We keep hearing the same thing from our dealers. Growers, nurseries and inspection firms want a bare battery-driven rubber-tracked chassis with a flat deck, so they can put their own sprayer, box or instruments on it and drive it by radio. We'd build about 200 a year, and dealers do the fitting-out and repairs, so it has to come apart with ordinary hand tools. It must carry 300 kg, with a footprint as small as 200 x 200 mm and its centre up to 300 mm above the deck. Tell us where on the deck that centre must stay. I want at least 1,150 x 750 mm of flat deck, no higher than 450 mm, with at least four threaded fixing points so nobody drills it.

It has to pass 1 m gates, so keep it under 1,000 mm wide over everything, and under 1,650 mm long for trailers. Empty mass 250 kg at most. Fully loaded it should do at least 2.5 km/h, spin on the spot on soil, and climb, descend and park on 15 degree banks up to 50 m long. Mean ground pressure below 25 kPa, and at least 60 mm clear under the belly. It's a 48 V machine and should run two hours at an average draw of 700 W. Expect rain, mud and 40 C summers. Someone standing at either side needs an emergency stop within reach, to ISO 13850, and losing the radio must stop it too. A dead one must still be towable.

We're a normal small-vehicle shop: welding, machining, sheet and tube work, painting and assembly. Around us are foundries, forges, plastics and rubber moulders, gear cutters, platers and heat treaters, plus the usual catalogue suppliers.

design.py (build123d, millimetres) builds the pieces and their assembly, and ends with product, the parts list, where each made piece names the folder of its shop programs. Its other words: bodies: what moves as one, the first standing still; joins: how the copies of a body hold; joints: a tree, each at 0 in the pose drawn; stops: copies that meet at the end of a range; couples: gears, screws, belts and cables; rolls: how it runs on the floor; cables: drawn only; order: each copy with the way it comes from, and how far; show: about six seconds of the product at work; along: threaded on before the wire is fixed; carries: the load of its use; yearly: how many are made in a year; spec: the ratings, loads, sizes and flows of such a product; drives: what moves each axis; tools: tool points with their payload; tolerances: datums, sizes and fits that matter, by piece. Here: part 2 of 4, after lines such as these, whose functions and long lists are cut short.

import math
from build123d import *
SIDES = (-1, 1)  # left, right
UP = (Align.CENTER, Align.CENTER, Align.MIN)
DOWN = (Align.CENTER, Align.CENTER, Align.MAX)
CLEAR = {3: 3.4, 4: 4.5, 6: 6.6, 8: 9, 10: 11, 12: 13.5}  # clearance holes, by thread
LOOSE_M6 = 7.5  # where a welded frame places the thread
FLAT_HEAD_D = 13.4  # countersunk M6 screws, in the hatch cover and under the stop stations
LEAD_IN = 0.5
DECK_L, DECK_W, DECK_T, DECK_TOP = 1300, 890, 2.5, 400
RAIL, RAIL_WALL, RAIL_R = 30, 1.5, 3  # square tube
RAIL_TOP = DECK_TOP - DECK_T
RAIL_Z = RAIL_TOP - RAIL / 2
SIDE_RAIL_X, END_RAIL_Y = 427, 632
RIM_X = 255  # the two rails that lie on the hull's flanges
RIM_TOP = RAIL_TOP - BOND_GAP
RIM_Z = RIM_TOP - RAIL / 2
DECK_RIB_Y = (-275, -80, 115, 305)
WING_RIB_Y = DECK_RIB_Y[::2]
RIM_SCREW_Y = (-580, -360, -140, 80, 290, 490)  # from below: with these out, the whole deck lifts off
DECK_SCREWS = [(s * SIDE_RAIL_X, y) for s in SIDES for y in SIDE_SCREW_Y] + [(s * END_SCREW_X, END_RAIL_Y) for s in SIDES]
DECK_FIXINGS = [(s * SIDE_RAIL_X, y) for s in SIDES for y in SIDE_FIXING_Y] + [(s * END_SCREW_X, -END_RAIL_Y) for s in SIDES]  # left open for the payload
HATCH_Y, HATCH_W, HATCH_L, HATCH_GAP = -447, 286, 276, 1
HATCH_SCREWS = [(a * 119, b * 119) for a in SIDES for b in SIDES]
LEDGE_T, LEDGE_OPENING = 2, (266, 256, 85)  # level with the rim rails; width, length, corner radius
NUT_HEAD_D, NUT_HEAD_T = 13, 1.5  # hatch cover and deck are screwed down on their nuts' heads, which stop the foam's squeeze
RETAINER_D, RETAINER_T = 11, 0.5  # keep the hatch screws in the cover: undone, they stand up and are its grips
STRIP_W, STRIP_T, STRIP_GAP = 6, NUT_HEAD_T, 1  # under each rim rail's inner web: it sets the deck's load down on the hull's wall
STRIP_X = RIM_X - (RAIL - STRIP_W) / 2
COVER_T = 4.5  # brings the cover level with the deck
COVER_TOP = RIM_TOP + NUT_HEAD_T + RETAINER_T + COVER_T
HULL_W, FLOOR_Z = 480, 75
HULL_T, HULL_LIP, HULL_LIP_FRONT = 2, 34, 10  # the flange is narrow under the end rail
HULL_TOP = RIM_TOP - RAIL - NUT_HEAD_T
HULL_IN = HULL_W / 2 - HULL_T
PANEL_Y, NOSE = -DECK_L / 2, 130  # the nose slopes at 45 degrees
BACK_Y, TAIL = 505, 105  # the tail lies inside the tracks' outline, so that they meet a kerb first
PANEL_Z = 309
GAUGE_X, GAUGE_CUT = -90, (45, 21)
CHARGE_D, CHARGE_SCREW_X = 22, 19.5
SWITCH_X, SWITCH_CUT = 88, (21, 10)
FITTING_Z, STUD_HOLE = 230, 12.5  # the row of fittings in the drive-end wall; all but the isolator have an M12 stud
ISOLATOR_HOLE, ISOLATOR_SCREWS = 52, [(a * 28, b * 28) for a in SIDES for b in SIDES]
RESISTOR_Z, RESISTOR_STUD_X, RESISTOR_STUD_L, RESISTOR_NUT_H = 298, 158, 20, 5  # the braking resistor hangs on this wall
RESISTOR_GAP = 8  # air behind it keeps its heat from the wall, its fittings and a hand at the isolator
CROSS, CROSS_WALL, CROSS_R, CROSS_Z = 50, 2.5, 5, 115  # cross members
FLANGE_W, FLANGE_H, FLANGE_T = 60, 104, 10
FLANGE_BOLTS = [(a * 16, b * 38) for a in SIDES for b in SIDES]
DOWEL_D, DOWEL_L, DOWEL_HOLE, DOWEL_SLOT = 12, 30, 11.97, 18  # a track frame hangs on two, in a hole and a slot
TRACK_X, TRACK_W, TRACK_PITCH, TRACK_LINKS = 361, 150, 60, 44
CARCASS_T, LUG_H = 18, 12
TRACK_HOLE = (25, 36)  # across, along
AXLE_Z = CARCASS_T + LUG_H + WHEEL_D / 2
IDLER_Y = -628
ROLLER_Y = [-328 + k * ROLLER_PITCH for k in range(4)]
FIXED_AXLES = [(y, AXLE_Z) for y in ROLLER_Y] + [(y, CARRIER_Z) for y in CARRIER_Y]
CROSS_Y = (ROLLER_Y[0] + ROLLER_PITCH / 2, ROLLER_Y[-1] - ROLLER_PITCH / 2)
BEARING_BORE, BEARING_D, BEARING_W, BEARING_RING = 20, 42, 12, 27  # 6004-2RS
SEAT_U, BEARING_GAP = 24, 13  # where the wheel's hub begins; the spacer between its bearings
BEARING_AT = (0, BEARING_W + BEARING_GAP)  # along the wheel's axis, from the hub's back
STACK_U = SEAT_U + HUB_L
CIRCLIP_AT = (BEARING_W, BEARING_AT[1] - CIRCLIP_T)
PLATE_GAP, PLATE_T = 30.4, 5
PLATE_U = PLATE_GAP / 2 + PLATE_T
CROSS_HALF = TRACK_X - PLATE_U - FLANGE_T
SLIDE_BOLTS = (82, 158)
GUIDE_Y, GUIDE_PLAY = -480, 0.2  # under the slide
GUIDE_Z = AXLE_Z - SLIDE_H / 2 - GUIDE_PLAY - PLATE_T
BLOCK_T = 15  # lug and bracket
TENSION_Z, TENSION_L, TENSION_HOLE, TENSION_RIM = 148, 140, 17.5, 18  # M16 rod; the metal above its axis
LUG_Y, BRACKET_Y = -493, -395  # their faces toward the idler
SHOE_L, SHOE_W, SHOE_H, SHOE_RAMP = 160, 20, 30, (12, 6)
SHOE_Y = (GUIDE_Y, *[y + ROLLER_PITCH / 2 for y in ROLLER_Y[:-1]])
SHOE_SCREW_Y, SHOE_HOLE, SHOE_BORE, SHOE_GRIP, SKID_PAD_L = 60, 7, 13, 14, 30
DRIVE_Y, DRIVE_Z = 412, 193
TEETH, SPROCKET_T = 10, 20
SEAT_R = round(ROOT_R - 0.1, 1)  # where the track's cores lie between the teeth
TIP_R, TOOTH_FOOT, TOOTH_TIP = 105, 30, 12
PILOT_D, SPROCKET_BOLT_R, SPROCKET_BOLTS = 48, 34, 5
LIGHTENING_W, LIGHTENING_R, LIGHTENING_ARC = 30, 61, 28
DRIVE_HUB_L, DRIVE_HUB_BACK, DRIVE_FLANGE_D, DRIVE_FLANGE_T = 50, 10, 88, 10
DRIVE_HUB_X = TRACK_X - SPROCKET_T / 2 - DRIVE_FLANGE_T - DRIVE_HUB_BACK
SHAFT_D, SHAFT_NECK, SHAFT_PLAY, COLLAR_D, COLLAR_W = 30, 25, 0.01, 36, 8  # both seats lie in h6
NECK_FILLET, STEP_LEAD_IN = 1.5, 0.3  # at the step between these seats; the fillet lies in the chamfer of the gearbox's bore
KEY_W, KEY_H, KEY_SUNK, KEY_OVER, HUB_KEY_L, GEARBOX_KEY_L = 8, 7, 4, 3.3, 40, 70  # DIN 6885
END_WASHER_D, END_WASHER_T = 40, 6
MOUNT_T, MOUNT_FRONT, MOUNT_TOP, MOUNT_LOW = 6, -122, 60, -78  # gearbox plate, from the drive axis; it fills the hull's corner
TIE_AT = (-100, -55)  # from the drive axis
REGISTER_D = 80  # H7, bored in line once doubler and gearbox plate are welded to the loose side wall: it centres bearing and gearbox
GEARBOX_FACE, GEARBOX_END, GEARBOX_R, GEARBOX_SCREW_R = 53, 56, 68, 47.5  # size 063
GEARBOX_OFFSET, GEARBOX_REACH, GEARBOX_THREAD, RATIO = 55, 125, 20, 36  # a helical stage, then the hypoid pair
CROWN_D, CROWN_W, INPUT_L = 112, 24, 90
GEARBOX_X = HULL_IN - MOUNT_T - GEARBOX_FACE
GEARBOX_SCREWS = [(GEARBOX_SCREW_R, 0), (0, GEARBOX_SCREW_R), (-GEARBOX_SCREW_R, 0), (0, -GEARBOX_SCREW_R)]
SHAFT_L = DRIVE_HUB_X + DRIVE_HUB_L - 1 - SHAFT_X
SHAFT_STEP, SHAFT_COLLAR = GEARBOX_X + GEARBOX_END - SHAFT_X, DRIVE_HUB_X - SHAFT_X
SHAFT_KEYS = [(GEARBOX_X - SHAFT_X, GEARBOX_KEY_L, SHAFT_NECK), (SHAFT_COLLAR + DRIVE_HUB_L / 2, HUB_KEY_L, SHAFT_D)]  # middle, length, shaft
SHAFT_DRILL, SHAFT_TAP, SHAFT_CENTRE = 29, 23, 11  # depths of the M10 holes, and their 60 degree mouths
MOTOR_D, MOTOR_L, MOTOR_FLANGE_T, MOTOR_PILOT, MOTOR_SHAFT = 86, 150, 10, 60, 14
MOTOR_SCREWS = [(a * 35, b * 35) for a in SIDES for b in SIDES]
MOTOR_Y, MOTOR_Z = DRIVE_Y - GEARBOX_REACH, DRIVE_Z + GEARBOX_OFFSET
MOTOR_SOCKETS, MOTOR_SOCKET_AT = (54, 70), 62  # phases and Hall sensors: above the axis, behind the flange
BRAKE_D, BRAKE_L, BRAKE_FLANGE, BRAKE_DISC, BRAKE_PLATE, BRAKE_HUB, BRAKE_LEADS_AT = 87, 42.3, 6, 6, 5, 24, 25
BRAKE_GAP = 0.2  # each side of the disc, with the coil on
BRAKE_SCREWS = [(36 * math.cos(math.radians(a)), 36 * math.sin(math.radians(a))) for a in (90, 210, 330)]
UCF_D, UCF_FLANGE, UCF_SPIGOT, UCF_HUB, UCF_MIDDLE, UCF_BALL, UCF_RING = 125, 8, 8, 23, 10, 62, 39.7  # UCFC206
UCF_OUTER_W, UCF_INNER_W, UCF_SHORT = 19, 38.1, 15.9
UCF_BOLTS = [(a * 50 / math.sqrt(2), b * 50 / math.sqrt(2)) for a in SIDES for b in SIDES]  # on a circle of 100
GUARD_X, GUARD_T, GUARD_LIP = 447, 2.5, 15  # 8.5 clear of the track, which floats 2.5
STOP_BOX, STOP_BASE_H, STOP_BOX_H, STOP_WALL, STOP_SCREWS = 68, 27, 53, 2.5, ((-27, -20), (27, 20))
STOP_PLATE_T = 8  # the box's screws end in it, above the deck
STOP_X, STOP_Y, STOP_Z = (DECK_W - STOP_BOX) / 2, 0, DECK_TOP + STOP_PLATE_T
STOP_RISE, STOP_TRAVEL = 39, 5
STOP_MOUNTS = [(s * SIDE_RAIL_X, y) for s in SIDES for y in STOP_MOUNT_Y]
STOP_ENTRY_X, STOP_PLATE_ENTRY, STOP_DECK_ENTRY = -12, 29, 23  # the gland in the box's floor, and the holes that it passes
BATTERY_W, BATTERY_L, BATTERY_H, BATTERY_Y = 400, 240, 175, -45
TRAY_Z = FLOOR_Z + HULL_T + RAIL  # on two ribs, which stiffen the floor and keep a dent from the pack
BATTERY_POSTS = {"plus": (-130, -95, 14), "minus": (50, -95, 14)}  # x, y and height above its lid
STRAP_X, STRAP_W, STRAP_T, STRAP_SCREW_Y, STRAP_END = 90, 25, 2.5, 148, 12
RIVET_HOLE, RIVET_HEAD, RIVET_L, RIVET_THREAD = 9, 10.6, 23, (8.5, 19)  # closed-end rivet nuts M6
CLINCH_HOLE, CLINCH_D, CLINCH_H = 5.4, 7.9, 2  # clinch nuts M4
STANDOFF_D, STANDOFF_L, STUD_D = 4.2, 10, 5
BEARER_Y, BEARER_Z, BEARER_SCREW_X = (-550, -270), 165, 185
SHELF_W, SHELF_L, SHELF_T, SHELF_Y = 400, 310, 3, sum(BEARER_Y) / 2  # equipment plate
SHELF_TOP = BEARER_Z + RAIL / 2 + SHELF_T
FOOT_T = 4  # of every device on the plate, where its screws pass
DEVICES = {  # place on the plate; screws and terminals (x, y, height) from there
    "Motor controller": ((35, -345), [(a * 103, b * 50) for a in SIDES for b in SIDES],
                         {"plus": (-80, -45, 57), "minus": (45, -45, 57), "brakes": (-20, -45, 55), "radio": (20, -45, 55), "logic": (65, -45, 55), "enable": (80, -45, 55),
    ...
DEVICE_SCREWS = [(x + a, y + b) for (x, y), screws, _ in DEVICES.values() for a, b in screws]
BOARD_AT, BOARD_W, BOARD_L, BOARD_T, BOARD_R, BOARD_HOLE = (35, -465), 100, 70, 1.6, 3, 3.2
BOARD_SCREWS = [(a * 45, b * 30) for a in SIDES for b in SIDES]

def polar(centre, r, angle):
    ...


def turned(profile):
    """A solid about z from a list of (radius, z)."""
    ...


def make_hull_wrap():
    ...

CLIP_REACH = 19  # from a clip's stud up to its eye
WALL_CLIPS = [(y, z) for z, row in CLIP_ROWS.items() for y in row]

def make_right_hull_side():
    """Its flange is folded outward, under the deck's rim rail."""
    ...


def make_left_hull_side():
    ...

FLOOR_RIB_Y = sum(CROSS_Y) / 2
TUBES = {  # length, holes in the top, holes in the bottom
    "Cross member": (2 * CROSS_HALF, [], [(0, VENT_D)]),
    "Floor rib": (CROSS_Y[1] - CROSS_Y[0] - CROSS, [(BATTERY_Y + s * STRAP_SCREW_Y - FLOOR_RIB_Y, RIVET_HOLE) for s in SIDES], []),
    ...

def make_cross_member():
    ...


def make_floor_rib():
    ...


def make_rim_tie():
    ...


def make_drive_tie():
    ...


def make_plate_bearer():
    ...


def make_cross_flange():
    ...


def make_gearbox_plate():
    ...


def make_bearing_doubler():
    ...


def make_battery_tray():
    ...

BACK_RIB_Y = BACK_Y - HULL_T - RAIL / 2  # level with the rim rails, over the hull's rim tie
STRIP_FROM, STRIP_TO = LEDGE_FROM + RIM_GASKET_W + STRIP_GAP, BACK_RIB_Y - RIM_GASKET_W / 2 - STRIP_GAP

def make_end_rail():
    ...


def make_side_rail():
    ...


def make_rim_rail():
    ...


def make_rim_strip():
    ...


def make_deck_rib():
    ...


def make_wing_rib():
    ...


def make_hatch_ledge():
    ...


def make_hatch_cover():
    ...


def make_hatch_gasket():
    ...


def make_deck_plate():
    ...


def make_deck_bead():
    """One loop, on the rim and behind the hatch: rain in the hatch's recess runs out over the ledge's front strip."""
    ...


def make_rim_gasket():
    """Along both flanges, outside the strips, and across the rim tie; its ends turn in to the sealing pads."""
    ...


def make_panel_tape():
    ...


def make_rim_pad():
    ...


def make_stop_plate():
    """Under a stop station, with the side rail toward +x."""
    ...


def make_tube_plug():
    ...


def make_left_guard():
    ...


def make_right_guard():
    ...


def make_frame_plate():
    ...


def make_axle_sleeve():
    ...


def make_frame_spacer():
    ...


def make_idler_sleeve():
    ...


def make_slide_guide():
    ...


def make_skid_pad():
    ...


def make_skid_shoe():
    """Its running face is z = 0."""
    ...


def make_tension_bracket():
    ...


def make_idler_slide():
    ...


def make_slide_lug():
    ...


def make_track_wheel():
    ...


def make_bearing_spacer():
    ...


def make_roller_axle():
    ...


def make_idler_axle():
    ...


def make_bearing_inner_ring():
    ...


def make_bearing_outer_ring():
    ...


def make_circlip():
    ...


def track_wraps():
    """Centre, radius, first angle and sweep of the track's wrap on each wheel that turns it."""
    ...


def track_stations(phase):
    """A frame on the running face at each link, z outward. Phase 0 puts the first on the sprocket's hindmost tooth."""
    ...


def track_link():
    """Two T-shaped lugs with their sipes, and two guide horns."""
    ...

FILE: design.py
def make_track():
    wraps, half = track_wraps(), TRACK_W / 2
    section = [(62, 0), (half, 3), (half, 12), (34, CARCASS_T)]
    with BuildPart() as track:
        with BuildLine(Plane.YZ) as loop:
            for (c, r, start, sweep_), (c2, r2, _, _) in zip(wraps, wraps[1:] + wraps[:1]):
                ThreePointArc(*[polar(c, r, start + f * sweep_) for f in (0, 0.5, 1)])
                Line(polar(c, r, start + sweep_), polar(c2, r2, start + sweep_))
        c, r, start, _ = wraps[0]
        with BuildSketch(Plane((0, *polar(c, r, start)), x_dir=(1, 0, 0), z_dir=(0, -math.sin(start), math.cos(start)))):
            Polygon(*section, *[(-x, n) for x, n in section[::-1]], align=None)
        sweep(path=loop.wire())
        with Locations(*track_stations(0)):
            Box(*TRACK_HOLE, 2 * CARCASS_T + 10, mode=Mode.SUBTRACT)
        link = track_link()
        add([frame * part for frame in track_stations(0.5) for part in link])
        split(bisect_by=Plane.XY)  # the lugs' corners give where they meet the floor
    return track.part


# ---------------------------------------------------------------- drive

def sprocket_blank():
    foot = SEAT_R - 3
    with BuildSketch() as tooth:
        Polygon((foot, -TOOTH_FOOT / 2), (TIP_R, -TOOTH_TIP / 2), (TIP_R, TOOTH_TIP / 2), (foot, TOOTH_FOOT / 2), align=None)
        fillet(tooth.vertices().group_by(Axis.X)[-1], 5)
    with BuildSketch() as blank:
        Circle(SEAT_R)
        with PolarLocations(0, TEETH, start_angle=90):
            add(tooth.sketch)
        fillet([v for v in blank.vertices() if abs(math.hypot(v.X, v.Y) - SEAT_R) < 0.01], 8)
        for k in range(SPROCKET_BOLTS):
            start = 360 * k / SPROCKET_BOLTS - 90 - LIGHTENING_ARC / 2
            SlotArc(CenterArc((0, 0), LIGHTENING_R, start, LIGHTENING_ARC), LIGHTENING_W, mode=Mode.SUBTRACT)
    return blank.sketch


SPROCKET_HOLES = [polar((0, 0), SPROCKET_BOLT_R, math.pi / 2 + k * math.tau / SPROCKET_BOLTS) for k in range(SPROCKET_BOLTS)]


def make_sprocket():
    with BuildPart() as sprocket:
        extrude(sprocket_blank(), amount=SPROCKET_T)
        Hole(PILOT_D / 2)
        with Locations(*SPROCKET_HOLES):
            Hole(CLEAR[8] / 2)
    return sprocket.part


HUB_PILOT_D = PILOT_D - 0.04


def make_sprocket_hub():
    with BuildPart() as hub:
        Cylinder(HUB_PILOT_D / 2, DRIVE_HUB_L, align=UP)
        with Locations((0, 0, DRIVE_HUB_BACK)):
            Cylinder(DRIVE_FLANGE_D / 2, DRIVE_FLANGE_T, align=UP)
        Hole(SHAFT_D / 2)
        rims = hub.edges().filter_by(GeomType.CIRCLE).group_by(Axis.Z)
        chamfer(rims[0] + rims[-1], LEAD_IN)
        Box(KEY_W, SHAFT_D / 2 + KEY_OVER, DRIVE_HUB_L, align=(Align.CENTER, Align.MIN, Align.MIN), mode=Mode.SUBTRACT)
        with Locations(*SPROCKET_HOLES):
            Hole(8 / 2)  # M8
    return hub.part


def shaft_profile():
    neck, seat, c = (SHAFT_NECK - SHAFT_PLAY) / 2, (SHAFT_D - SHAFT_PLAY) / 2, STEP_LEAD_IN
    return [(neck - 1, 0), (neck, 1), (neck, SHAFT_STEP), (seat - c, SHAFT_STEP), (seat, SHAFT_STEP + c), (seat, SHAFT_COLLAR - COLLAR_W),
            (COLLAR_D / 2, SHAFT_COLLAR - COLLAR_W), (COLLAR_D / 2, SHAFT_COLLAR), (seat, SHAFT_COLLAR), (seat, SHAFT_L - 1), (seat - 1, SHAFT_L)]


def make_drive_shaft():
    with BuildPart() as shaft:
        add(turned([(0, 0), *shaft_profile(), (0, SHAFT_L)]))
        fillet(shaft.edges().filter_by(GeomType.CIRCLE).sort_by_distance((0, 0, SHAFT_STEP))[0], NECK_FILLET)
        for z, length, d in SHAFT_KEYS:
            with BuildSketch(Plane((0, d / 2 - KEY_SUNK, z), x_dir=(0, 0, 1), z_dir=(0, 1, 0))):
                SlotOverall(length, KEY_W)
            extrude(amount=KEY_H, mode=Mode.SUBTRACT)
        with Locations(Pos(0, 0, SHAFT_L), Rot(180, 0, 0)):
            CounterSinkHole(10 / 2, SHAFT_CENTRE / 2, SHAFT_TAP, counter_sink_angle=60)  # M10
            Hole(8.5 / 2, SHAFT_DRILL)
    return shaft.part


def make_end_washer():
    with BuildPart() as washer:
        Cylinder(END_WASHER_D / 2, END_WASHER_T, align=UP)
        Hole(CLEAR[10] / 2)
    return washer.part


def make_key(length):
    with BuildPart() as key:
        with BuildSketch():
            SlotOverall(length, KEY_W)
        extrude(amount=KEY_H)
        chamfer(key.edges().group_by(Axis.Z)[-1], 0.3)
    return key.part


def make_gearbox_case():
    """Output axis along x, input along y above it."""
    inlet = Plane((0, -GEARBOX_REACH, GEARBOX_OFFSET), x_dir=(1, 0, 0), z_dir=(0, 1, 0))
    front, top, low = MOTOR_FLANGE_T + 10 - GEARBOX_REACH, GEARBOX_OFFSET + 45, GEARBOX_OFFSET - 50
    with BuildPart() as case:
        with BuildSketch(Plane.YZ) as side:
            Polygon((front, low), polar((0, 0), GEARBOX_R, math.radians(225)), (GEARBOX_R - 8, 30), (20, top), (front, top), align=None)
            fillet(side.vertices().filter_by_position(Axis.X, front - 1, front + 1), 12)
            Circle(GEARBOX_R)
        extrude(amount=44, both=True)
        Cylinder(GEARBOX_SCREW_R + 8, 2 * GEARBOX_FACE, rotation=(0, 90, 0))
        Cylinder(REGISTER_D / 2 - 0.02, 2 * GEARBOX_END, rotation=(0, 90, 0))
        ends = case.edges().filter_by(GeomType.CIRCLE).group_by(Axis.X)
        chamfer(ends[0] + ends[-1], LEAD_IN)
        with Locations(*[(0, y, top) for y in range(-85, 11, 15)]):  # cooling ribs
            Box(76, 4, 8)
        with BuildSketch(inlet):
            RectangleRounded(MOTOR_D, MOTOR_D, 8)
            with Locations(*MOTOR_SCREWS):
                Circle(6 / 2, mode=Mode.SUBTRACT)
        extrude(amount=MOTOR_FLANGE_T)
        with Locations(inlet):
            Cylinder(36, 25, align=UP)
            for d, depth in ((MOTOR_PILOT, 4), (30.1, 42), (20.1, INPUT_L + 0.1)):
                Cylinder(d / 2, depth, align=UP, mode=Mode.SUBTRACT)
        for d, wide in ((CROWN_D + 4, CROWN_W + 0.2), (40.1, 2 * GEARBOX_END)):
            Cylinder(d / 2, wide, rotation=(0, 90, 0), mode=Mode.SUBTRACT)
        with Locations(*[Pos(s * GEARBOX_FACE, y, z) * Rot(0, s * 90, 0) for s in SIDES for y, z in GEARBOX_SCREWS]):
            Hole(8 / 2, GEARBOX_THREAD)
    return case.part


def make_gearbox_output():
    with BuildPart() as output:
        Cylinder(20, 2 * GEARBOX_END)
        Cylinder(CROWN_D / 2, CROWN_W)
        with Locations(Pos(0, 0, GEARBOX_END), Pos(0, 0, -GEARBOX_END) * Rot(180, 0, 0)):
            CounterSinkHole(SHAFT_NECK / 2, SHAFT_NECK / 2 + NECK_FILLET, counter_sink_angle=90)
        Box(KEY_W, SHAFT_NECK / 2 + KEY_OVER, 2 * GEARBOX_END, align=(Align.CENTER, Align.MIN, Align.CENTER), mode=Mode.SUBTRACT)
    return output.part


def make_gearbox_input():
    with BuildPart() as pinion:
        add(turned([(0, 31), (MOTOR_SHAFT / 2, 31), (MOTOR_SHAFT / 2, 4.5), (15, 4.5), (15, 41.9), (10, 41.9), (10, INPUT_L), (0, INPUT_L)]))
        Box(5, MOTOR_SHAFT / 2 + 2.3, 31, align=(Align.CENTER, Align.MIN, Align.MIN), mode=Mode.SUBTRACT)
    return pinion.part


def make_motor_stator():
    """Flange on z = 0, body below, sockets toward -y."""
    with BuildPart() as motor:
        with BuildSketch():
            RectangleRounded(MOTOR_D, MOTOR_D, 8)
            with Locations(*MOTOR_SCREWS):
                Circle(CLEAR[6] / 2, mode=Mode.SUBTRACT)
        extrude(amount=-MOTOR_FLANGE_T)
        Cylinder(MOTOR_D / 2 - 0.5, MOTOR_L, align=DOWN)
        Cylinder(MOTOR_PILOT / 2 - 0.02, 3, align=UP)
        with Locations((0, -58, 26 - MOTOR_SOCKET_AT)):
            Box(40, 40, 36)  # terminal box
        for y, d in zip(MOTOR_SOCKETS, (18, 12)):
            with Locations((0, -y, -MOTOR_SOCKET_AT)):
                Cylinder(d / 2, 8, align=UP)
        with Locations((0, 0, -MOTOR_L / 2)):
            Cylinder(25.4, 110.2, mode=Mode.SUBTRACT)  # the stator's bore
        Hole(17.1 / 2)
        with Locations(*[Pos(x, y, -MOTOR_L) * Rot(180, 0, 0) for x, y in BRAKE_SCREWS]):
            Hole(4 / 2, 11)
    return motor.part


def make_motor_rotor():
    r, middle = MOTOR_SHAFT / 2, -MOTOR_L / 2
    with BuildPart() as rotor:
        add(turned([(0, 30), (r - 0.5, 30), (r, 29.5), (r, 4.5), (8.5, 4.5), (8.5, middle + 55), (25, middle + 55), (25, middle - 55), (8.5, middle - 55),
                    (8.5, -MOTOR_L), (r, -MOTOR_L), (r, -MOTOR_L - 26), (0, -MOTOR_L - 26)]))
        with Locations((0, r - 0.5, 18), (0, r - 0.5, -MOTOR_L - 15)):
            Box(5, 5, 18)  # keys for the gearbox and the brake
    return rotor.part


def make_brake_body():
    coil = BRAKE_FLANGE + BRAKE_DISC + 2 * BRAKE_GAP + BRAKE_PLATE
    with BuildPart() as body:
        Cylinder(BRAKE_D / 2, BRAKE_FLANGE, align=UP)
        with Locations((0, 0, coil)):
            Cylinder(BRAKE_D / 2, BRAKE_L - coil, align=UP)
        with Locations((0, -BRAKE_D / 2, BRAKE_LEADS_AT)):
            Box(10, 16, 8)  # socket of the coil
        with Locations(*BRAKE_SCREWS):
            Cylinder(4, coil, align=UP)
            Hole(4.3 / 2)
        Hole(BRAKE_HUB / 2 + 0.5)
    return body.part


def make_brake_plate():
    with BuildPart() as plate:
        with BuildSketch(Plane.XY.offset(BRAKE_FLANGE + BRAKE_DISC + 2 * BRAKE_GAP)):
            Circle(BRAKE_D / 2 - 0.5)
            Circle(BRAKE_HUB / 2 + 0.5, mode=Mode.SUBTRACT)
            with Locations(*BRAKE_SCREWS):
                Circle(4.2, mode=Mode.SUBTRACT)
        extrude(amount=BRAKE_PLATE)
    return plate.part


def make_brake_disc():
    with BuildPart() as disc:
        with Locations((0, 0, BRAKE_FLANGE + BRAKE_GAP)):
            Cylinder(31, BRAKE_DISC, align=UP)
            Cylinder(BRAKE_HUB / 2, 18, align=UP)
        Hole(MOTOR_SHAFT / 2)
        Box(5, MOTOR_SHAFT / 2 + 2.3, BRAKE_L, align=(Align.CENTER, Align.MIN, Align.MIN), mode=Mode.SUBTRACT)
    return disc.part


def make_flange_bearing_housing():
    with BuildPart() as housing:
        Cylinder(UCF_D / 2, UCF_FLANGE, align=UP)
        fillet(housing.edges().group_by(Axis.Z)[-1], 1.5)
        Cylinder(REGISTER_D / 2 - 0.02, UCF_SPIGOT, align=DOWN)
        chamfer(housing.edges().group_by(Axis.Z)[0], LEAD_IN)
        with Locations((0, 0, UCF_FLANGE)):
            Cone(37.5, 36, UCF_HUB - UCF_FLANGE, align=UP)
        with Locations(Pos(0, 0, 16) * Rot(90, 0, 0)):  # grease nipple
            Cylinder(3.5, 44, align=UP)
            Cylinder(2.2, 48, align=UP)
        with Locations((0, 0, UCF_MIDDLE)):
            Sphere(UCF_BALL / 2 + 0.05, mode=Mode.SUBTRACT)
        Box(UCF_BALL + 0.1, UCF_OUTER_W + 0.6, UCF_MIDDLE, align=UP, mode=Mode.SUBTRACT)  # the insert goes in here, turned on edge
        Cylinder(UCF_BALL / 2 + 2, UCF_SPIGOT, align=DOWN, mode=Mode.SUBTRACT)
        with Locations(*UCF_BOLTS):
            Hole(12 / 2)
    return housing.part


def make_flange_bearing_outer_ring():
    with BuildPart() as ring:
        Sphere(UCF_BALL / 2)
        Cylinder(UCF_BALL, UCF_OUTER_W, mode=Mode.INTERSECT)
        Cylinder(UCF_RING / 2 + 0.05, UCF_OUTER_W, mode=Mode.SUBTRACT)
        with Locations((0, 0, -UCF_OUTER_W / 2), (0, 0, UCF_OUTER_W / 2)):
            Cylinder(0.2 * UCF_RING + 0.3 * UCF_BALL, 2.4, mode=Mode.SUBTRACT)  # the seals lie a little deep
    return Pos(0, 0, UCF_MIDDLE) * ring.part


def make_flange_bearing_inner_ring():
    with BuildPart() as ring:
        Cylinder(UCF_RING / 2, UCF_INNER_W, align=UP)
        chamfer(ring.edges().filter_by(GeomType.CIRCLE), 0.6)
        Hole(SHAFT_D / 2)
        for turn in (-100, 20):
            side = Pos(0, 0, UCF_INNER_W - 5) * Rot(0, 0, turn) * Pos(UCF_RING / 2, 0, 0) * Rot(0, 90, 0)
            with Locations(side):
                Cylinder(6 / 2, 1.6, mode=Mode.SUBTRACT)  # an M6 grub screw, run down on the shaft
            with BuildSketch(Plane(side)):
                RegularPolygon(3 / 2, 6, major_radius=False)
            extrude(amount=-3, mode=Mode.SUBTRACT)
    return Pos(0, 0, UCF_MIDDLE - UCF_SHORT) * ring.part


# ---------------------------------------------------------------- electrics

def make_equipment_plate():
    with BuildPart() as plate:
        with BuildSketch():
            RectangleRounded(SHELF_W, SHELF_L, 10)
            holes = [([(s * BEARER_SCREW_X, y) for s in SIDES for y in BEARER_Y], LOOSE_M6), (DEVICE_SCREWS, CLINCH_HOLE),
                     ([(BOARD_AT[0] + x, BOARD_AT[1] + y) for x, y in BOARD_SCREWS], STANDOFF_D)]
            for places, d in holes:
                with Locations(*[(x, y - SHELF_Y) for x, y in places]):
                    Circle(d / 2, mode=Mode.SUBTRACT)
        extrude(amount=SHELF_T)
    return plate.part


def make_brake_board():
    with BuildPart() as board:
        with BuildSketch():
            RectangleRounded(BOARD_W, BOARD_L, BOARD_R)
            with Locations(*BOARD_SCREWS):
                Circle(BOARD_HOLE / 2, mode=Mode.SUBTRACT)
        extrude(amount=BOARD_T)
    return board.part


def device(name, foot, body, studs=()):
    """A unit on the equipment plate: foot, body, screw holes, a stud with its nut or a keyed socket at each terminal."""
    _, screws, terminals = DEVICES[name]
    with BuildPart() as unit:
        with BuildSketch():
            RectangleRounded(*foot, 3)
            with Locations(*screws):
                Circle(CLEAR[4] / 2, mode=Mode.SUBTRACT)
        extrude(amount=FOOT_T)
        with BuildSketch():
            RectangleRounded(*body[:2], body[3])
        extrude(amount=body[2])
        for label, (x, y, top) in terminals.items():
            with Locations((x, y)):
                if label in studs:
                    Cylinder(4, top, align=UP)
                    Cylinder(7, top - 5, align=UP)
                else:
                    wide = 18 if label.startswith("phases") else 9
                    Box(wide, wide, top, align=UP)
    return unit.part


def make_motor_controller():
    with BuildPart() as controller:
        add(device("Motor controller", (220, 120), (190, 120, 45, 4), ("plus", "minus")))
        with Locations((0, 5, 45)):
            with GridLocations(10, 0, 8, 1):
                Box(3, 70, 8, align=UP)  # cooling fins
    return controller.part


def make_main_fuse():
    with BuildPart() as fuse:
        add(device("Main fuse", (34, 112), (34, 80, 18, 3), ("in", "out")))
        Box(22, 30, 30, align=UP)  # the fuse link
    return fuse.part


def make_contactor():
    return device("Contactor", (76, 30), (46, 46, 56, 20), ("in", "out"))


def make_precharge_resistor():
    return device("Precharge resistor", (52, 28), (30, 28, 16, 2))


def make_blade_fuse(name):
    return device(name, (16, 66), (16, 44, 18, 2))


def make_converter():
    return device("Converter", (64, 100), (64, 74, 32, 4))


def make_receiver():
    return device("Receiver", (74, 40), (52, 40, 22, 3))


def make_safety_relay():
    return device("Safety relay", (45, 112), (45, 88, 32, 3))


def make_brake_chopper():
    return device("Brake chopper", (58, 98), (58, 74, 32, 3))


RESISTOR_H, RESISTOR_FOOT, RESISTOR_LEAD_X = 30, 3, -40
RESISTOR_SPACER_D, RESISTOR_SPACER_BORE = 10, 5.3


def make_braking_resistor():
    with BuildPart() as resistor:
        with BuildSketch():
            RectangleRounded(2 * RESISTOR_STUD_X + 19, 60, 3)
            with GridLocations(2 * RESISTOR_STUD_X, 0, 2, 1):
                Circle(5.5 / 2, mode=Mode.SUBTRACT)
        extrude(amount=RESISTOR_FOOT)
        Box(2 * RESISTOR_STUD_X - 20, 60, RESISTOR_H - 4, align=UP)
        with GridLocations(0, 11, 1, 6):
            Box(2 * RESISTOR_STUD_X - 20, 3, RESISTOR_H, align=UP)  # cooling ribs
        with Locations((RESISTOR_LEAD_X, 0)):
            Box(14, 14, RESISTOR_H, align=UP)  # socket
    return resistor.part


def make_resistor_spacer():
    with BuildPart() as sleeve:
        Cylinder(RESISTOR_SPACER_D / 2, RESISTOR_GAP, align=UP)
        Hole(RESISTOR_SPACER_BORE / 2)
    return sleeve.part


def make_battery():
    with BuildPart() as battery:
        Box(BATTERY_W, BATTERY_L, BATTERY_H, align=UP)
        fillet(battery.edges().filter_by(Axis.Z), 10)
        for x, y, high in BATTERY_POSTS.values():
            with Locations((x, y, BATTERY_H)):
                Cylinder(10, high - 6, align=UP)
                Cylinder(5, high, align=UP)
    return battery.part


FITTING_GASKET_T, FITTING_RECESS = 1.2, 0.8  # each fitting in a wall seats on its rim and squeezes its own gasket by a third
SNAP_GASKET_W, RING_GASKET = 1.5, (27, 22.5)


def make_snap_in_gasket(cut):
    with BuildPart() as gasket:
        with BuildSketch():
            Rectangle(cut[0] + 2 * SNAP_GASKET_W, cut[1] + 2 * SNAP_GASKET_W)
            Rectangle(*cut, mode=Mode.SUBTRACT)
        extrude(amount=FITTING_GASKET_T)
    return gasket.part


def make_ring_gasket(ring=RING_GASKET):
    with BuildPart() as gasket:
        Cylinder(ring[0] / 2, FITTING_GASKET_T, align=UP)
        Hole(ring[1] / 2)
    return gasket.part


def ring_recess(ring=RING_GASKET):
    outer, inner = ring[0] / 2 + 0.2, ring[1] / 2 - 0.2
    return turned([(inner, 0), (outer, 0), (outer, FITTING_RECESS), (inner, FITTING_RECESS)])


def snap_in_case(cut, depth):
    """A case that snaps into a cut-out of the panel, its rim on z = 0."""
    end, recess = cut[0] / 2 - 0.15, 2 * SNAP_GASKET_W + 0.2
    with BuildPart() as case:
        Box(cut[0] + recess + 1.2, cut[1] + recess + 1.2, 1.8, align=UP)
        Box(cut[0] + recess, cut[1] + recess, FITTING_RECESS, align=UP, mode=Mode.SUBTRACT)
        with Locations((0, 0, FITTING_RECESS)):
            Box(2 * end, cut[1] - 0.3, depth + FITTING_RECESS, align=DOWN)
        with BuildSketch(Plane.XZ):
            Polygon((end, -HULL_T), (end + 0.7, -HULL_T - 0.2), (end, -9), align=None)
            mirror(about=Plane.YZ)
        extrude(amount=2.5, both=True)
    return case.part


GAUGE_DEEP, SWITCH_DEEP, CHARGE_DEEP, AERIAL_DEEP = 20, 20, 26, 16  # the units that fill the panel's cut-outs, and the aerial
GAUGE_TABS, SWITCH_TABS, CHARGE_POLES, SOCKET_THREAD = (-12, 12), (-4, 4), (-3.5, 3.5), 8


def make_charge_gauge():
    with BuildPart() as gauge:
        add(snap_in_case(GAUGE_CUT, GAUGE_DEEP - 8))
        with Locations(*[(x, 0) for x in GAUGE_TABS]):
            Box(6.3, 0.8, GAUGE_DEEP, align=DOWN)  # blade terminals
        with Locations((0, 0, 1.8)):
            Box(GAUGE_CUT[0] - 5, GAUGE_CUT[1] - 5, 1, mode=Mode.SUBTRACT)  # display
    return gauge.part


def make_power_switch_housing():
    with BuildPart() as housing:
        add(snap_in_case(SWITCH_CUT, 12.5))
        with Locations(*[(x, 0, -12.5) for x in SWITCH_TABS]):
            Box(0.8, 4.8, SWITCH_DEEP - 12.5, align=DOWN)
        Box(SWITCH_CUT[0] - 2.4, SWITCH_CUT[1] - 2, 9, mode=Mode.SUBTRACT)
        Cylinder(0.65, SWITCH_CUT[1] - 0.8, rotation=(90, 0, 0), mode=Mode.SUBTRACT)
    return housing.part


def make_power_switch_rocker():
    r = SWITCH_CUT[0] / 2 - 1.5
    with BuildPart() as rocker:
        with BuildSketch(Plane.XZ):
            Polygon((-r, -1), (r, -1), (r, 4.5), (0, 1.8), (-r, 1.8), align=None)
            Circle(r, mode=Mode.INTERSECT)
        extrude(amount=SWITCH_CUT[1] / 2 - 1.1, both=True)
        Cylinder(0.6, SWITCH_CUT[1] - 0.9, rotation=(90, 0, 0))
    return rocker.part


def socket_outline(rim):
    with BuildSketch() as outline:
        SlotOverall(2 * CHARGE_SCREW_X + 10 + 2 * rim, CHARGE_D + 6 + 2 * rim)
    return outline.sketch


def make_socket_gasket():
    with BuildPart() as gasket:
        with BuildSketch():
            add(socket_outline(0))
            Circle(CHARGE_D / 2, mode=Mode.SUBTRACT)
            with GridLocations(2 * CHARGE_SCREW_X, 0, 2, 1):
                Circle(CLEAR[3] / 2, mode=Mode.SUBTRACT)
        extrude(amount=-FITTING_GASKET_T)
    return gasket.part


def make_charge_socket():
    """Its flange lies behind the panel, on z = 0."""
    with BuildPart() as socket:
        extrude(socket_outline(1.5), amount=-SOCKET_THREAD - 1.5)
        extrude(socket_outline(0.2), amount=-FITTING_RECESS, mode=Mode.SUBTRACT)
        with GridLocations(2 * CHARGE_SCREW_X, 0, 2, 1):
            Hole(3 / 2, SOCKET_THREAD)  # blind M3 inserts
        with Locations((0, 0, HULL_T)):
            Cylinder(CHARGE_D / 2 - 0.2, CHARGE_DEEP, align=DOWN)
            Hole(8, 12)
        with Locations((0, 0, HULL_T - 12)):  # the live contacts lie deep in this insulator
            Cylinder(6.5, 11, align=UP)
            with Locations(*[(x, 0, 11) for x in CHARGE_POLES]):
                Hole(1.2, 10)
    return socket.part


ISOLATOR_H, ISOLATOR_DEEP, ISOLATOR_STUD_X, ISOLATOR_GASKET = 16, 40, 13, (62, 54)


def make_isolator_gasket():
    return make_ring_gasket(ISOLATOR_GASKET)


def make_isolator_body():
    """Its flange lies outside the wall, on z = 0; its studs are inside the hull."""
    with BuildPart() as body:
        with BuildSketch():
            RectangleRounded(72, 72, 6)
            with Locations(*ISOLATOR_SCREWS):
                Circle(CLEAR[4] / 2, mode=Mode.SUBTRACT)
        extrude(amount=FOOT_T)
        Cylinder(26, ISOLATOR_H, align=UP)
        Cylinder(ISOLATOR_HOLE / 2 - 0.5, ISOLATOR_DEEP - 15, align=DOWN)
        with GridLocations(2 * ISOLATOR_STUD_X, 0, 2, 1):
            Cylinder(4, ISOLATOR_DEEP, align=DOWN)
            Cylinder(7, ISOLATOR_DEEP - 5, align=DOWN)
        add(ring_recess(ISOLATOR_GASKET), mode=Mode.SUBTRACT)
        with Locations((0, 0, ISOLATOR_H)):
            Hole(6.05, 15)
        with Locations((0, 0, ISOLATOR_H - 12)):
            Cylinder(10.05, 4.1, mode=Mode.SUBTRACT)
    return body.part


def make_isolator_knob():
    with BuildPart() as knob:
        with Locations((0, 0, ISOLATOR_H)):
            Cylinder(6, 15, align=DOWN)
            Cylinder(19, 5, align=UP)
            Box(9, 44, 20, align=UP)
        with Locations((0, 0, ISOLATOR_H - 12)):
            Cylinder(10, 4)  # the cam that keeps it in
    return knob.part


STOP_BLOCK, STOP_GLAND = 30, 22


def make_stop_box():
    """With its cable gland downward, through plate and deck."""
    with BuildPart() as box:
        with BuildSketch():
            RectangleRounded(STOP_BOX, STOP_BOX, 5)
            with Locations(*STOP_SCREWS):
                Circle(CLEAR[4] / 2, mode=Mode.SUBTRACT)
        extrude(amount=STOP_WALL)
        with BuildSketch():
            RectangleRounded(STOP_BOX, STOP_BOX, 5)
            RectangleRounded(STOP_BOX - 2 * STOP_WALL, STOP_BOX - 2 * STOP_WALL, 3, mode=Mode.SUBTRACT)
        extrude(amount=STOP_BASE_H)
        entry = Plane((STOP_ENTRY_X, 0, 0), x_dir=(0, 1, 0), z_dir=(0, 0, -1))
        with BuildSketch(entry):
            RegularPolygon(24 / 2, 6, major_radius=False)
        extrude(amount=6)
        with Locations(entry):
            Cylinder(10.5, STOP_GLAND, align=UP)
        fillet(box.edges().group_by(Axis.Z)[0], 5)
        with Locations(entry.offset(STOP_GLAND)):
            Hole(6 / 2, STOP_GLAND + STOP_WALL)
    return box.part


def make_stop_lid():
    with BuildPart() as lid:
        with BuildSketch(Plane.XY.offset(STOP_BASE_H)):
            RectangleRounded(STOP_BOX, STOP_BOX, 5)
        extrude(amount=STOP_BOX_H - STOP_BASE_H)
        fillet(lid.edges().group_by(Axis.Z)[-1], 2)
        with BuildSketch(Plane.XY.offset(STOP_BASE_H)):
            RectangleRounded(STOP_BOX - 2 * STOP_WALL, STOP_BOX - 2 * STOP_WALL, 3)
        extrude(amount=STOP_BOX_H - STOP_BASE_H - STOP_WALL, mode=Mode.SUBTRACT)
        with Locations((0, 0, STOP_BOX_H)):
            Hole(22 / 2)
            with GridLocations(STOP_BOX - 13, STOP_BOX - 13, 2, 2):
                Hole(3, 1.5)  # its four captive screws
    return lid.part


def make_stop_button_body():
    with BuildPart() as body:
        with Locations((0, 0, STOP_BOX_H)):
            Cylinder(29.5 / 2, 11, align=UP)
            fillet(body.edges().group_by(Axis.Z)[-1], 1.2)
            Cylinder(22 / 2, STOP_WALL, align=DOWN)
        with Locations((0, 0, STOP_BOX_H - STOP_WALL)):
            Cylinder(29 / 2, 7.5, align=DOWN)  # the fixing ring under the lid
        with Locations((0, 0, STOP_BOX_H + 11)):
            Hole(9.17, STOP_TRAVEL + 1)
    return body.part


def make_stop_button_head():
    top = STOP_BOX_H + STOP_RISE
    with BuildPart() as head:
        with Locations((0, 0, top)):
            Cylinder(20, 19, align=DOWN)
        fillet(head.edges().group_by(Axis.Z)[-1], 9.5)
        fillet(head.edges().group_by(Axis.Z)[0], 1.5)
        with Locations((0, 0, STOP_BOX_H + 10.2)):
            Cylinder(0.41 * 22, 26, align=UP)
        with BuildSketch(Plane.XY.offset(top)):  # the way to turn it
            for a in (0, 120, 240):
                SlotArc(CenterArc((0, 0), 7.6, a, 60), 1.4)
                with Locations(Rot(0, 0, a) * Pos(7.6, 0) * Rot(0, 0, 30)):
                    RegularPolygon(2.8, 3)
        extrude(amount=-0.7, mode=Mode.SUBTRACT)
    return head.part


def make_stop_button_contacts():
    with BuildPart() as contacts:
        with Locations((0, 0, STOP_BOX_H - 10)):
            Box(STOP_BLOCK, STOP_BLOCK, 6, align=DOWN)
            with GridLocations(0, 10, 1, 2):
                Box(STOP_BLOCK, 9.7, 35, align=DOWN)
            Box(STOP_BLOCK, 1, 35, align=DOWN)
    return contacts.part


WALL_SOCKET_H = 14


def make_wall_socket():
    with BuildPart() as socket:
        Cylinder(15, 3, align=UP)
        Cylinder(8, WALL_SOCKET_H, align=UP)
        chamfer(socket.edges().group_by(Axis.Z)[-1], LEAD_IN)
        Cylinder(12 / 2, AERIAL_DEEP, align=DOWN)
        add(ring_recess(), mode=Mode.SUBTRACT)
    return socket.part


def make_aerial():
    with BuildPart() as aerial:
        Cylinder(23, 16, align=UP)
        fillet(aerial.edges().group_by(Axis.Z)[-1], 8)
        Cylinder(6, AERIAL_DEEP, align=DOWN)
        add(ring_recess(), mode=Mode.SUBTRACT)
    return aerial.part


BREATHER_DEEP = 10


def make_breather():
    with BuildPart() as breather:
        Cylinder(15, 3, align=UP)
        with BuildSketch():
            RegularPolygon(17 / 2, 6, major_radius=False)
        extrude(amount=7)
        Cylinder(8, 11, align=UP)  # the cap over its membrane
        fillet(breather.edges().group_by(Axis.Z)[-1], 2)
        add(ring_recess(), mode=Mode.SUBTRACT)
        Cylinder(12 / 2, BREATHER_DEEP, align=DOWN)
        Cylinder(3, BREATHER_DEEP, align=DOWN, mode=Mode.SUBTRACT)
    return breather.part


CLIP_D, CLIP_T = 22, 1.4
CLIP_X = HULL_IN - CLIP_T - CLIP_D / 2


def make_cable_clip():
    with BuildPart() as clip:
        with BuildSketch(Plane.XZ):
            Rectangle(CLIP_REACH + 6, 2 * CLIP_T, align=Align.MIN)
            with Locations((0, CLIP_D / 2 + CLIP_T)):
                Circle(CLIP_D / 2 + CLIP_T - 0.01)
                Circle(CLIP_D / 2, mode=Mode.SUBTRACT)
        extrude(amount=6, both=True)
        with Locations((CLIP_REACH, 0)):
            Hole(5.3 / 2)
    return clip.part


# ---------------------------------------------------------------- fasteners

HEX = {5: 8, 10: 16, 12: 18, 16: 24}

BOLT_HEAD = {10: 6.4, 12: 7.5}
CAP_HEAD = {3: (5.5, 2.5), 4: (7, 3), 6: (10, 5), 8: (13, 6)}  # diameter, key
BUTTON_HEAD = {3: (5.7, 1.65, 2)}  # diameter, height, key
LOCK_NUT = {5: (4.7, 6.2), 10: (8.4, 11.4), 12: (10.8, 14.4)}  # height of the hexagon, and in all
NUT_H, THIN_NUT_H = 14.8, 8  # M16
WASHER = {6: (6.4, 12, 1.6), 10: (10.5, 20, 2), 12: (13, 24, 2.5), "axle": (13, 30, 6), "retainer": (6, RETAINER_D, RETAINER_T)}  # bore, outside, thickness


def hexagon(d, height):
    flat = HEX[d] / 2
    with BuildPart() as part:
        with BuildSketch():
            RegularPolygon(flat, 6, major_radius=False)
        extrude(amount=height)
        add(turned([(0, 0), (1.2 * flat, 0), (1.2 * flat, height - 0.15 * flat), (0.96 * flat, height), (0, height)]), mode=Mode.INTERSECT)
    return part.part


def shank(d, length):
    return turned([(0, 0), (0, -length), (d / 2 - d / 20, -length), (d / 2, d / 20 - length), (d / 2, 0)])


def make_hex_bolt(d, length):
    with BuildPart() as bolt:
        add([hexagon(d, BOLT_HEAD[d]), shank(d, length)])
    return bolt.part


def socket_screw(d, length, head, height, key, edge):
    with BuildPart() as screw:
        Cylinder(head / 2, height, align=UP)
        fillet(screw.edges().group_by(Axis.Z)[-1], edge)
        add(shank(d, length))
        with BuildSketch(Plane.XY.offset(height)):
            RegularPolygon(key / 2, 6, major_radius=False)
        extrude(amount=-0.55 * height, mode=Mode.SUBTRACT)
    return screw.part


def make_cap_screw(d, length):
    return socket_screw(d, length, CAP_HEAD[d][0], d, CAP_HEAD[d][1], d / 10)


def make_button_screw(d, length):
    head, height, key = BUTTON_HEAD[d]
    return socket_screw(d, length, head, height, key, 0.8 * height)


def make_flat_m6(length):
    """Countersunk, the top of its head on z = 0."""
    with BuildPart() as screw:
        add(turned([(0, 0), (0, -length), (2.7, -length), (3, 0.3 - length), (3, 3 - FLAT_HEAD_D / 2), (FLAT_HEAD_D / 2, 0)]))
        with BuildSketch():
            RegularPolygon(4 / 2, 6, major_radius=False)
        extrude(amount=-2.2, mode=Mode.SUBTRACT)
    return screw.part


def make_nut(d, height):
    with BuildPart() as nut:
        add(hexagon(d, height))
        Hole(d / 2)
    return nut.part


def make_lock_nut(d):
    with BuildPart() as nut:
        Cylinder(0.46 * HEX[d], LOCK_NUT[d][1], align=UP)
        fillet(nut.edges().group_by(Axis.Z)[-1], d / 10)
        add(hexagon(d, LOCK_NUT[d][0]))
        Hole(d / 2)
    return nut.part


def make_washer(d):
    bore, outside, t = WASHER[d]
    return turned([(bore / 2, 0), (outside / 2, 0), (outside / 2, t), (bore / 2, t)])


def make_clinch_nut():
    return turned([(2, -0.9), (CLINCH_HOLE / 2, -0.9), (CLINCH_HOLE / 2, 0), (CLINCH_D / 2, 0), (CLINCH_D / 2, CLINCH_H), (2, CLINCH_H)])


def make_dowel():
    with BuildPart() as dowel:
        Cylinder(DOWEL_D / 2, DOWEL_L, align=UP)
        chamfer(dowel.edges().filter_by(GeomType.CIRCLE), 1.2)
    return dowel.part


def make_standoff():
    return turned([(1.5, 0), (STANDOFF_D / 2, 0), (STANDOFF_D / 2, STANDOFF_L), (1.5, STANDOFF_L)])


def make_stud(length=12):
    return turned([(0, 0), (STUD_D / 2, 0), (STUD_D / 2, length - 0.6), (1.9, length), (0, length)])


def closed_rivet_nut(head):
    """M6, shut at its end; head: its profile, from the shank to the bore."""
    r, (start, end) = RIVET_HOLE / 2 - 0.05, RIVET_THREAD
    return turned([(3.1, -start), (3, -start), (3, -end), (0, -end - 1), (0, -RIVET_L), (r - 0.4, -RIVET_L), (r, 0.4 - RIVET_L), *head])


def make_rivet_nut():
    r = RIVET_HOLE / 2 - 0.05
    return closed_rivet_nut([(r, r - RIVET_HEAD / 2), (RIVET_HEAD / 2, 0), (3.1, 0)])


def make_flat_rivet_nut():
    return closed_rivet_nut([(RIVET_HOLE / 2 - 0.05, 0), (NUT_HEAD_D / 2, 0), (NUT_HEAD_D / 2, NUT_HEAD_T), (3.1, NUT_HEAD_T)])


# ---------------------------------------------------------------- places

def across(way, x, y, z):
    """A piece's z along the vehicle's x, in the given sense."""
    return Pos(x, y, z) * Rot(0, 90 * way, 0)


def along(way, x, y, z):
    """A piece's z along the vehicle's y, in the given sense."""
    return Pos(x, y, z) * Rot(-90 * way, 0, 0)


def upright(x, y=0, z=0, way=1):
    """A flat piece drawn in the vehicle's y and z; way -1 turns it about."""
    return Location(Plane((x, y, z), x_dir=(0, way, 0), z_dir=(way, 0, 0)))


def on_track(s, u, y, z, way=1):
    """At u outward of the centre line of side s, the piece's z outward (1) or inward (-1)."""
    return across(s * way, s * (TRACK_X + u), y, z)


def on_drive(s, x, a=0, b=0, way=1):
    return across(s * way, s * x, DRIVE_Y + a, DRIVE_Z + b)


def on_motor(s):
    return along(1, s * GEARBOX_X, MOTOR_Y, MOTOR_Z)


def on_brake(s):
    return on_motor(s) * Pos(0, 0, -MOTOR_L) * Rot(0, 180, 0)


def on_shelf(name):
    return Pos(*DEVICES[name][0], SHELF_TOP)


def on_wall(s, y, z, depth):
    """On a hull side, the piece's z inward and its x down."""
    return Location(Plane((s * (HULL_W / 2 - depth), y, z), x_dir=(0, 0, -1), z_dir=(-s, 0, 0)))


def on_back(x, z=FITTING_Z, depth=0, way=1):
    """On the drive-end wall, so deep behind its outside; the piece's z outward (1) or inward (-1)."""
    return along(way, x, BACK_Y - depth, z)


def on_stop(s):
    """A stop station, its gland toward the middle."""
    return Pos(s * STOP_X, STOP_Y, STOP_Z) * Rot(0, 0, 90 - 90 * s)


AXLES = [(IDLER_Y, AXLE_Z), *FIXED_AXLES]
WHEELS = [(s, y, z, e) for s in SIDES for y, z in AXLES for e in SIDES]  # e: -1 the inner wheel of a pair, 1 the outer
AXLE_NUTS = [(s, y, z, e) for s, y, z, e in WHEELS if e < 0 or y == IDLER_Y]
FRAME_BOLTS = [(s, y + a, CROSS_Z + b) for s in SIDES for y in CROSS_Y for a, b in FLANGE_BOLTS]
CLAMP_BOLTS = [(s, IDLER_Y + y) for s in SIDES for y in SLIDE_BOLTS]
SHAFT_ENDS = [(s, x, way) for s in SIDES for x, way in ((GEARBOX_X - GEARBOX_END, -1), (DRIVE_HUB_X + DRIVE_HUB_L, 1))]
RIM_SCREWS = [(s * RIM_X, y) for s in SIDES for y in RIM_SCREW_Y]
STRAP_SCREWS = [(s * STRAP_X, BATTERY_Y + e * STRAP_SCREW_Y) for s in SIDES for e in SIDES]
SHOE_SCREWS = [(s * TRACK_X, y + e * SHOE_SCREW_Y) for s in SIDES for y in SHOE_Y for e in SIDES]
SHELF_SCREWS = [(s * BEARER_SCREW_X, y) for y in BEARER_Y for s in SIDES]
CLIPS = [(s, y, z) for s in SIDES for y, z in WALL_CLIPS]
FLIP, QUARTER = Rot(180, 0, 0), Rot(0, 0, 90)
SWITCH_PLACE = along(-1, SWITCH_X, PANEL_Y, PANEL_Z)


def copies(piece, places):
    return [place * piece for place in places]


if __name__ == "__main__":
    m10_washer, m16_thin_nut, flat_m6 = make_washer(10), make_nut(16, THIN_NUT_H), make_flat_m6(25)
    short_m6, long_m6, m4_screw, m5_nut = make_cap_screw(6, 12), make_cap_screw(6, 20), make_cap_screw(4, 10), make_lock_nut(5)
    rivet_nut, flat_rivet_nut, clinch_nut, stud, m12_thin_nut = make_rivet_nut(), make_flat_rivet_nut(), make_clinch_nut(), make_stud(), make_nut(12, 6)
    assembly = Compound(children=[
        Location() * make_hull_wrap(),  # Hull wrap-1
        upright(-HULL_IN, way=-1) * make_left_hull_side(),  # Left hull side-1
        upright(HULL_IN) * make_right_hull_side(),  # Right hull side-1
        *copies(make_cross_member(), [Pos(0, y, CROSS_Z) for y in CROSS_Y]),  # Cross member
        *copies(make_cross_flange(), [upright(s * CROSS_HALF, y, CROSS_Z, s) for s in SIDES for y in CROSS_Y]),  # Cross flange
        *copies(make_dowel(), [on_track(s, -PLATE_U - FLANGE_T, y, CROSS_Z) for s in SIDES for y in CROSS_Y]),  # Frame dowel
        *copies(make_gearbox_plate(), [upright(s * (HULL_IN - MOUNT_T / 2) - MOUNT_T / 2, DRIVE_Y, DRIVE_Z) for s in SIDES]),  # Gearbox plate
        *copies(make_bearing_doubler(), [on_drive(s, HULL_W / 2) for s in SIDES]),  # Bearing doubler
        Pos(0, DRIVE_Y + TIE_AT[0], DRIVE_Z + TIE_AT[1]) * make_drive_tie(),  # Drive tie-1
        Pos(0, BACK_RIB_Y, HULL_TOP - RAIL / 2) * make_rim_tie(),  # Rim tie-1
        *copies(make_floor_rib(), [Pos(s * STRAP_X, FLOOR_RIB_Y, TRAY_Z - RAIL / 2) * QUARTER for s in SIDES]),  # Floor rib
        *copies(make_plate_bearer(), [Pos(0, y, BEARER_Z) for y in BEARER_Y]),  # Plate bearer
        Pos(0, BATTERY_Y, TRAY_Z) * make_battery_tray(),  # Battery tray-1
        *copies(flat_rivet_nut, [Pos(x, y, RIM_TOP - RAIL) * FLIP for x, y in RIM_SCREWS]),  # Rim nut
        *copies(flat_rivet_nut, [Pos(x, HATCH_Y + y, RIM_TOP) for x, y in HATCH_SCREWS]),  # Hatch nut
        *copies(rivet_nut, [Pos(x, y, TRAY_Z) for x, y in STRAP_SCREWS] + [Pos(x, y, BEARER_Z + RAIL / 2) for x, y in SHELF_SCREWS]
                + [Pos(x, y, RAIL_TOP) for x, y in DECK_SCREWS + DECK_FIXINGS + STOP_MOUNTS]),  # Rivet nut

        *copies(make_end_rail(), [Pos(0, s * END_RAIL_Y, RAIL_Z) for s in SIDES]),  # End rail
        *copies(make_side_rail(), [Pos(s * SIDE_RAIL_X, 0, RAIL_Z) * QUARTER for s in SIDES]),  # Side rail
        *copies(make_rim_rail(), [Pos(s * RIM_X, 0, RIM_Z) * QUARTER for s in SIDES]),  # Rim rail
        *copies(make_rim_strip(), [Pos(s * STRIP_X, (STRIP_FROM + STRIP_TO) / 2, HULL_TOP + STRIP_T / 2) * QUARTER for s in SIDES]),  # Rim strip
        *copies(make_deck_rib(), [Pos(0, y, RAIL_Z) for y in DECK_RIB_Y] + [Pos(0, BACK_RIB_Y, RIM_Z)]),  # Deck rib
        *copies(make_wing_rib(), [Pos(s * (RIM_X + SIDE_RAIL_X) / 2, y, RAIL_Z) for s in SIDES for y in WING_RIB_Y]),  # Wing rib
        Pos(0, HATCH_Y, RIM_TOP - LEDGE_T) * make_hatch_ledge(),  # Hatch ledge-1
        *copies(make_stop_plate(), [on_stop(s) * Pos(0, 0, -STOP_PLATE_T) for s in SIDES]),  # Stop plate
        *copies(flat_m6, [Pos(x, y, STOP_Z) for x, y in STOP_MOUNTS]),  # Stop plate screw, thread lock
        *copies(make_tube_plug(), [across(s, s * TUBES["End rail"][0] / 2, e * END_RAIL_Y, RAIL_Z) for e in SIDES for s in SIDES]),  # Tube plug
        *copies(long_m6, [Pos(x, y, HULL_TOP - HULL_T) * FLIP for x, y in RIM_SCREWS]),  # Rim screw, thread lock
        along(-1, 0, -END_RAIL_Y - RAIL / 2, RAIL_Z) * make_panel_tape(),  # Panel sealing tape-1
        *copies(make_rim_pad(), [Pos(s * (HULL_IN + HULL_LIP_FRONT - RAIL / 2), -END_RAIL_Y, RAIL_TOP - RAIL) for s in SIDES]),  # Rim sealing pad
        Pos(0, 0, HULL_TOP) * make_rim_gasket(),  # Rim gasket-1
        Pos(0, 0, RIM_TOP) * make_deck_bead(),  # Deck adhesive bead-1
        Pos(0, 0, DECK_TOP - DECK_T) * make_deck_plate(),  # Deck plate-1
        *copies(long_m6, [Pos(x, y, DECK_TOP) for x, y in DECK_SCREWS]),  # Deck screw, thread lock
        Pos(0, HATCH_Y, RIM_TOP) * make_hatch_gasket(),  # Hatch gasket-1
        Pos(0, HATCH_Y, COVER_TOP - COVER_T) * make_hatch_cover(),  # Hatch cover-1
        *copies(flat_m6, [Pos(x, HATCH_Y + y, COVER_TOP) for x, y in HATCH_SCREWS]),  # Hatch screw, thread lock
        *copies(make_washer("retainer"), [Pos(x, HATCH_Y + y, RIM_TOP + NUT_HEAD_T) for x, y in HATCH_SCREWS]),  # Hatch screw retainer

        *copies(make_frame_plate(), [upright(s * (TRACK_X + e * (PLATE_U - PLATE_T / 2)) - PLATE_T / 2) for s in SIDES for e in SIDES]),  # Frame plate
        *copies(make_axle_sleeve(), [on_track(s, 0, y, z) for s in SIDES for y, z in FIXED_AXLES]),  # Axle sleeve
        *copies(make_frame_spacer(), [on_track(s, 0, y, z) for s, y, z in FRAME_BOLTS]),  # Frame spacer
        *copies(make_slide_guide(), [Pos(s * TRACK_X, GUIDE_Y, GUIDE_Z) for s in SIDES]),  # Slide guide
        *copies(make_skid_pad(), [Pos(x, y, GUIDE_Z) for x, y in SHOE_SCREWS if y > ROLLER_Y[0]]),  # Skid pad
        *copies(make_skid_shoe(), [Pos(s * TRACK_X, y, GUIDE_Z - SHOE_H) for s in SIDES for y in SHOE_Y]),  # Skid shoe
        *copies(make_washer(6), [Pos(x, y, GUIDE_Z - SHOE_GRIP) * FLIP for x, y in SHOE_SCREWS]),  # Shoe washer
        *copies(long_m6, [Pos(x, y, GUIDE_Z - SHOE_GRIP - WASHER[6][2]) * FLIP for x, y in SHOE_SCREWS]),  # Shoe screw, thread lock
        *copies(make_tension_bracket(), [along(-1, s * TRACK_X, BRACKET_Y + BLOCK_T, TENSION_Z) for s in SIDES]),  # Tension bracket
        *copies(make_washer(12), [on_track(s, PLATE_U, y, z) for s, y, z in FRAME_BOLTS]),  # Frame washer
        *copies(make_hex_bolt(12, 55), [on_track(s, PLATE_U + WASHER[12][2], y, z) for s, y, z in FRAME_BOLTS]),  # Frame bolt, thread lock
        *copies(make_idler_slide(), [upright(s * TRACK_X, IDLER_Y, AXLE_Z) for s in SIDES]),  # Idler slide
        *copies(make_slide_lug(), [along(-1, s * TRACK_X, LUG_Y + BLOCK_T, TENSION_Z) for s in SIDES]),  # Slide lug
        *copies(make_idler_sleeve(), [on_track(s, 0, IDLER_Y, AXLE_Z) for s in SIDES]),  # Idler sleeve
        *copies(m10_washer, [on_track(s, e * PLATE_U, y, AXLE_Z, e) for s, y in CLAMP_BOLTS for e in SIDES]),  # Slide washer
        *copies(make_hex_bolt(10, 60), [on_track(s, PLATE_U + WASHER[10][2], y, AXLE_Z) for s, y in CLAMP_BOLTS]),  # Slide bolt
        *copies(make_lock_nut(10), [on_track(s, -PLATE_U - WASHER[10][2], y, AXLE_Z, -1) for s, y in CLAMP_BOLTS]),  # Slide nut
        *copies(shank(16, TENSION_L), [along(-1, s * TRACK_X, LUG_Y, TENSION_Z) for s in SIDES]),  # Tension rod
        *copies(m16_thin_nut, [along(1, s * TRACK_X, LUG_Y + BLOCK_T, TENSION_Z) for s in SIDES]),  # Rod jam nut
        *copies(make_nut(16, NUT_H), [along(-1, s * TRACK_X, BRACKET_Y, TENSION_Z) for s in SIDES]),  # Tension nut
        *copies(m16_thin_nut, [along(1, s * TRACK_X, BRACKET_Y + BLOCK_T, TENSION_Z) for s in SIDES]),  # Tension lock nut

        *copies(make_track_wheel(), [on_track(s, e * SEAT_U, y, z, e) for s, y, z, e in WHEELS]),  # Track wheel
        *copies(make_bearing_inner_ring(), [on_track(s, e * (SEAT_U + at), y, z, e) for s, y, z, e in WHEELS for at in BEARING_AT]),  # Wheel bearing inner ring
        *copies(make_bearing_outer_ring(), [on_track(s, e * (SEAT_U + at), y, z, e) for s, y, z, e in WHEELS for at in BEARING_AT]),  # Wheel bearing outer ring
        *copies(make_circlip(), [on_track(s, e * (SEAT_U + at), y, z, e) for s, y, z, e in WHEELS for at in CIRCLIP_AT]),  # Circlip
        *copies(make_bearing_spacer(), [on_track(s, e * (SEAT_U + BEARING_W), y, z, e) for s, y, z, e in WHEELS]),  # Bearing spacer
        *copies(make_roller_axle(), [on_track(s, 0, y, z) for s in SIDES for y, z in FIXED_AXLES]),  # Roller axle
        *copies(make_idler_axle(), [on_track(s, 0, IDLER_Y, AXLE_Z) for s in SIDES]),  # Idler axle
        *copies(make_washer("axle"), [on_track(s, e * STACK_U, y, z, e) for s, y, z, e in AXLE_NUTS]),  # Axle washer
        *copies(make_lock_nut(12), [on_track(s, e * (STACK_U + WASHER["axle"][2]), y, z, e) for s, y, z, e in AXLE_NUTS]),  # Axle nut
        *copies(make_track(), [Pos(s * TRACK_X, 0, 0) for s in SIDES]),  # Rubber track
        upright(-GUARD_X) * make_left_guard(),  # Left guard-1
        upright(GUARD_X, way=-1) * make_right_guard(),  # Right guard-1
        *copies(short_m6, [across(s, s * GUARD_X, y, z) for s in SIDES for y, z in FIXED_AXLES]),  # Guard screw, thread lock

        *copies(make_gearbox_case(), [Pos(s * GEARBOX_X, DRIVE_Y, DRIVE_Z) for s in SIDES]),  # Gearbox case
        *copies(make_gearbox_output(), [on_drive(s, GEARBOX_X) for s in SIDES]),  # Gearbox output
        *copies(make_gearbox_input(), [on_motor(s) for s in SIDES]),  # Gearbox input
        *copies(make_cap_screw(8, 25), [on_drive(s, HULL_W / 2, a, b) for s in SIDES for a, b in GEARBOX_SCREWS]),  # Gearbox screw, thread lock
        *copies(make_motor_stator(), [on_motor(s) for s in SIDES]),  # Motor stator
        *copies(make_motor_rotor(), [on_motor(s) for s in SIDES]),  # Motor rotor
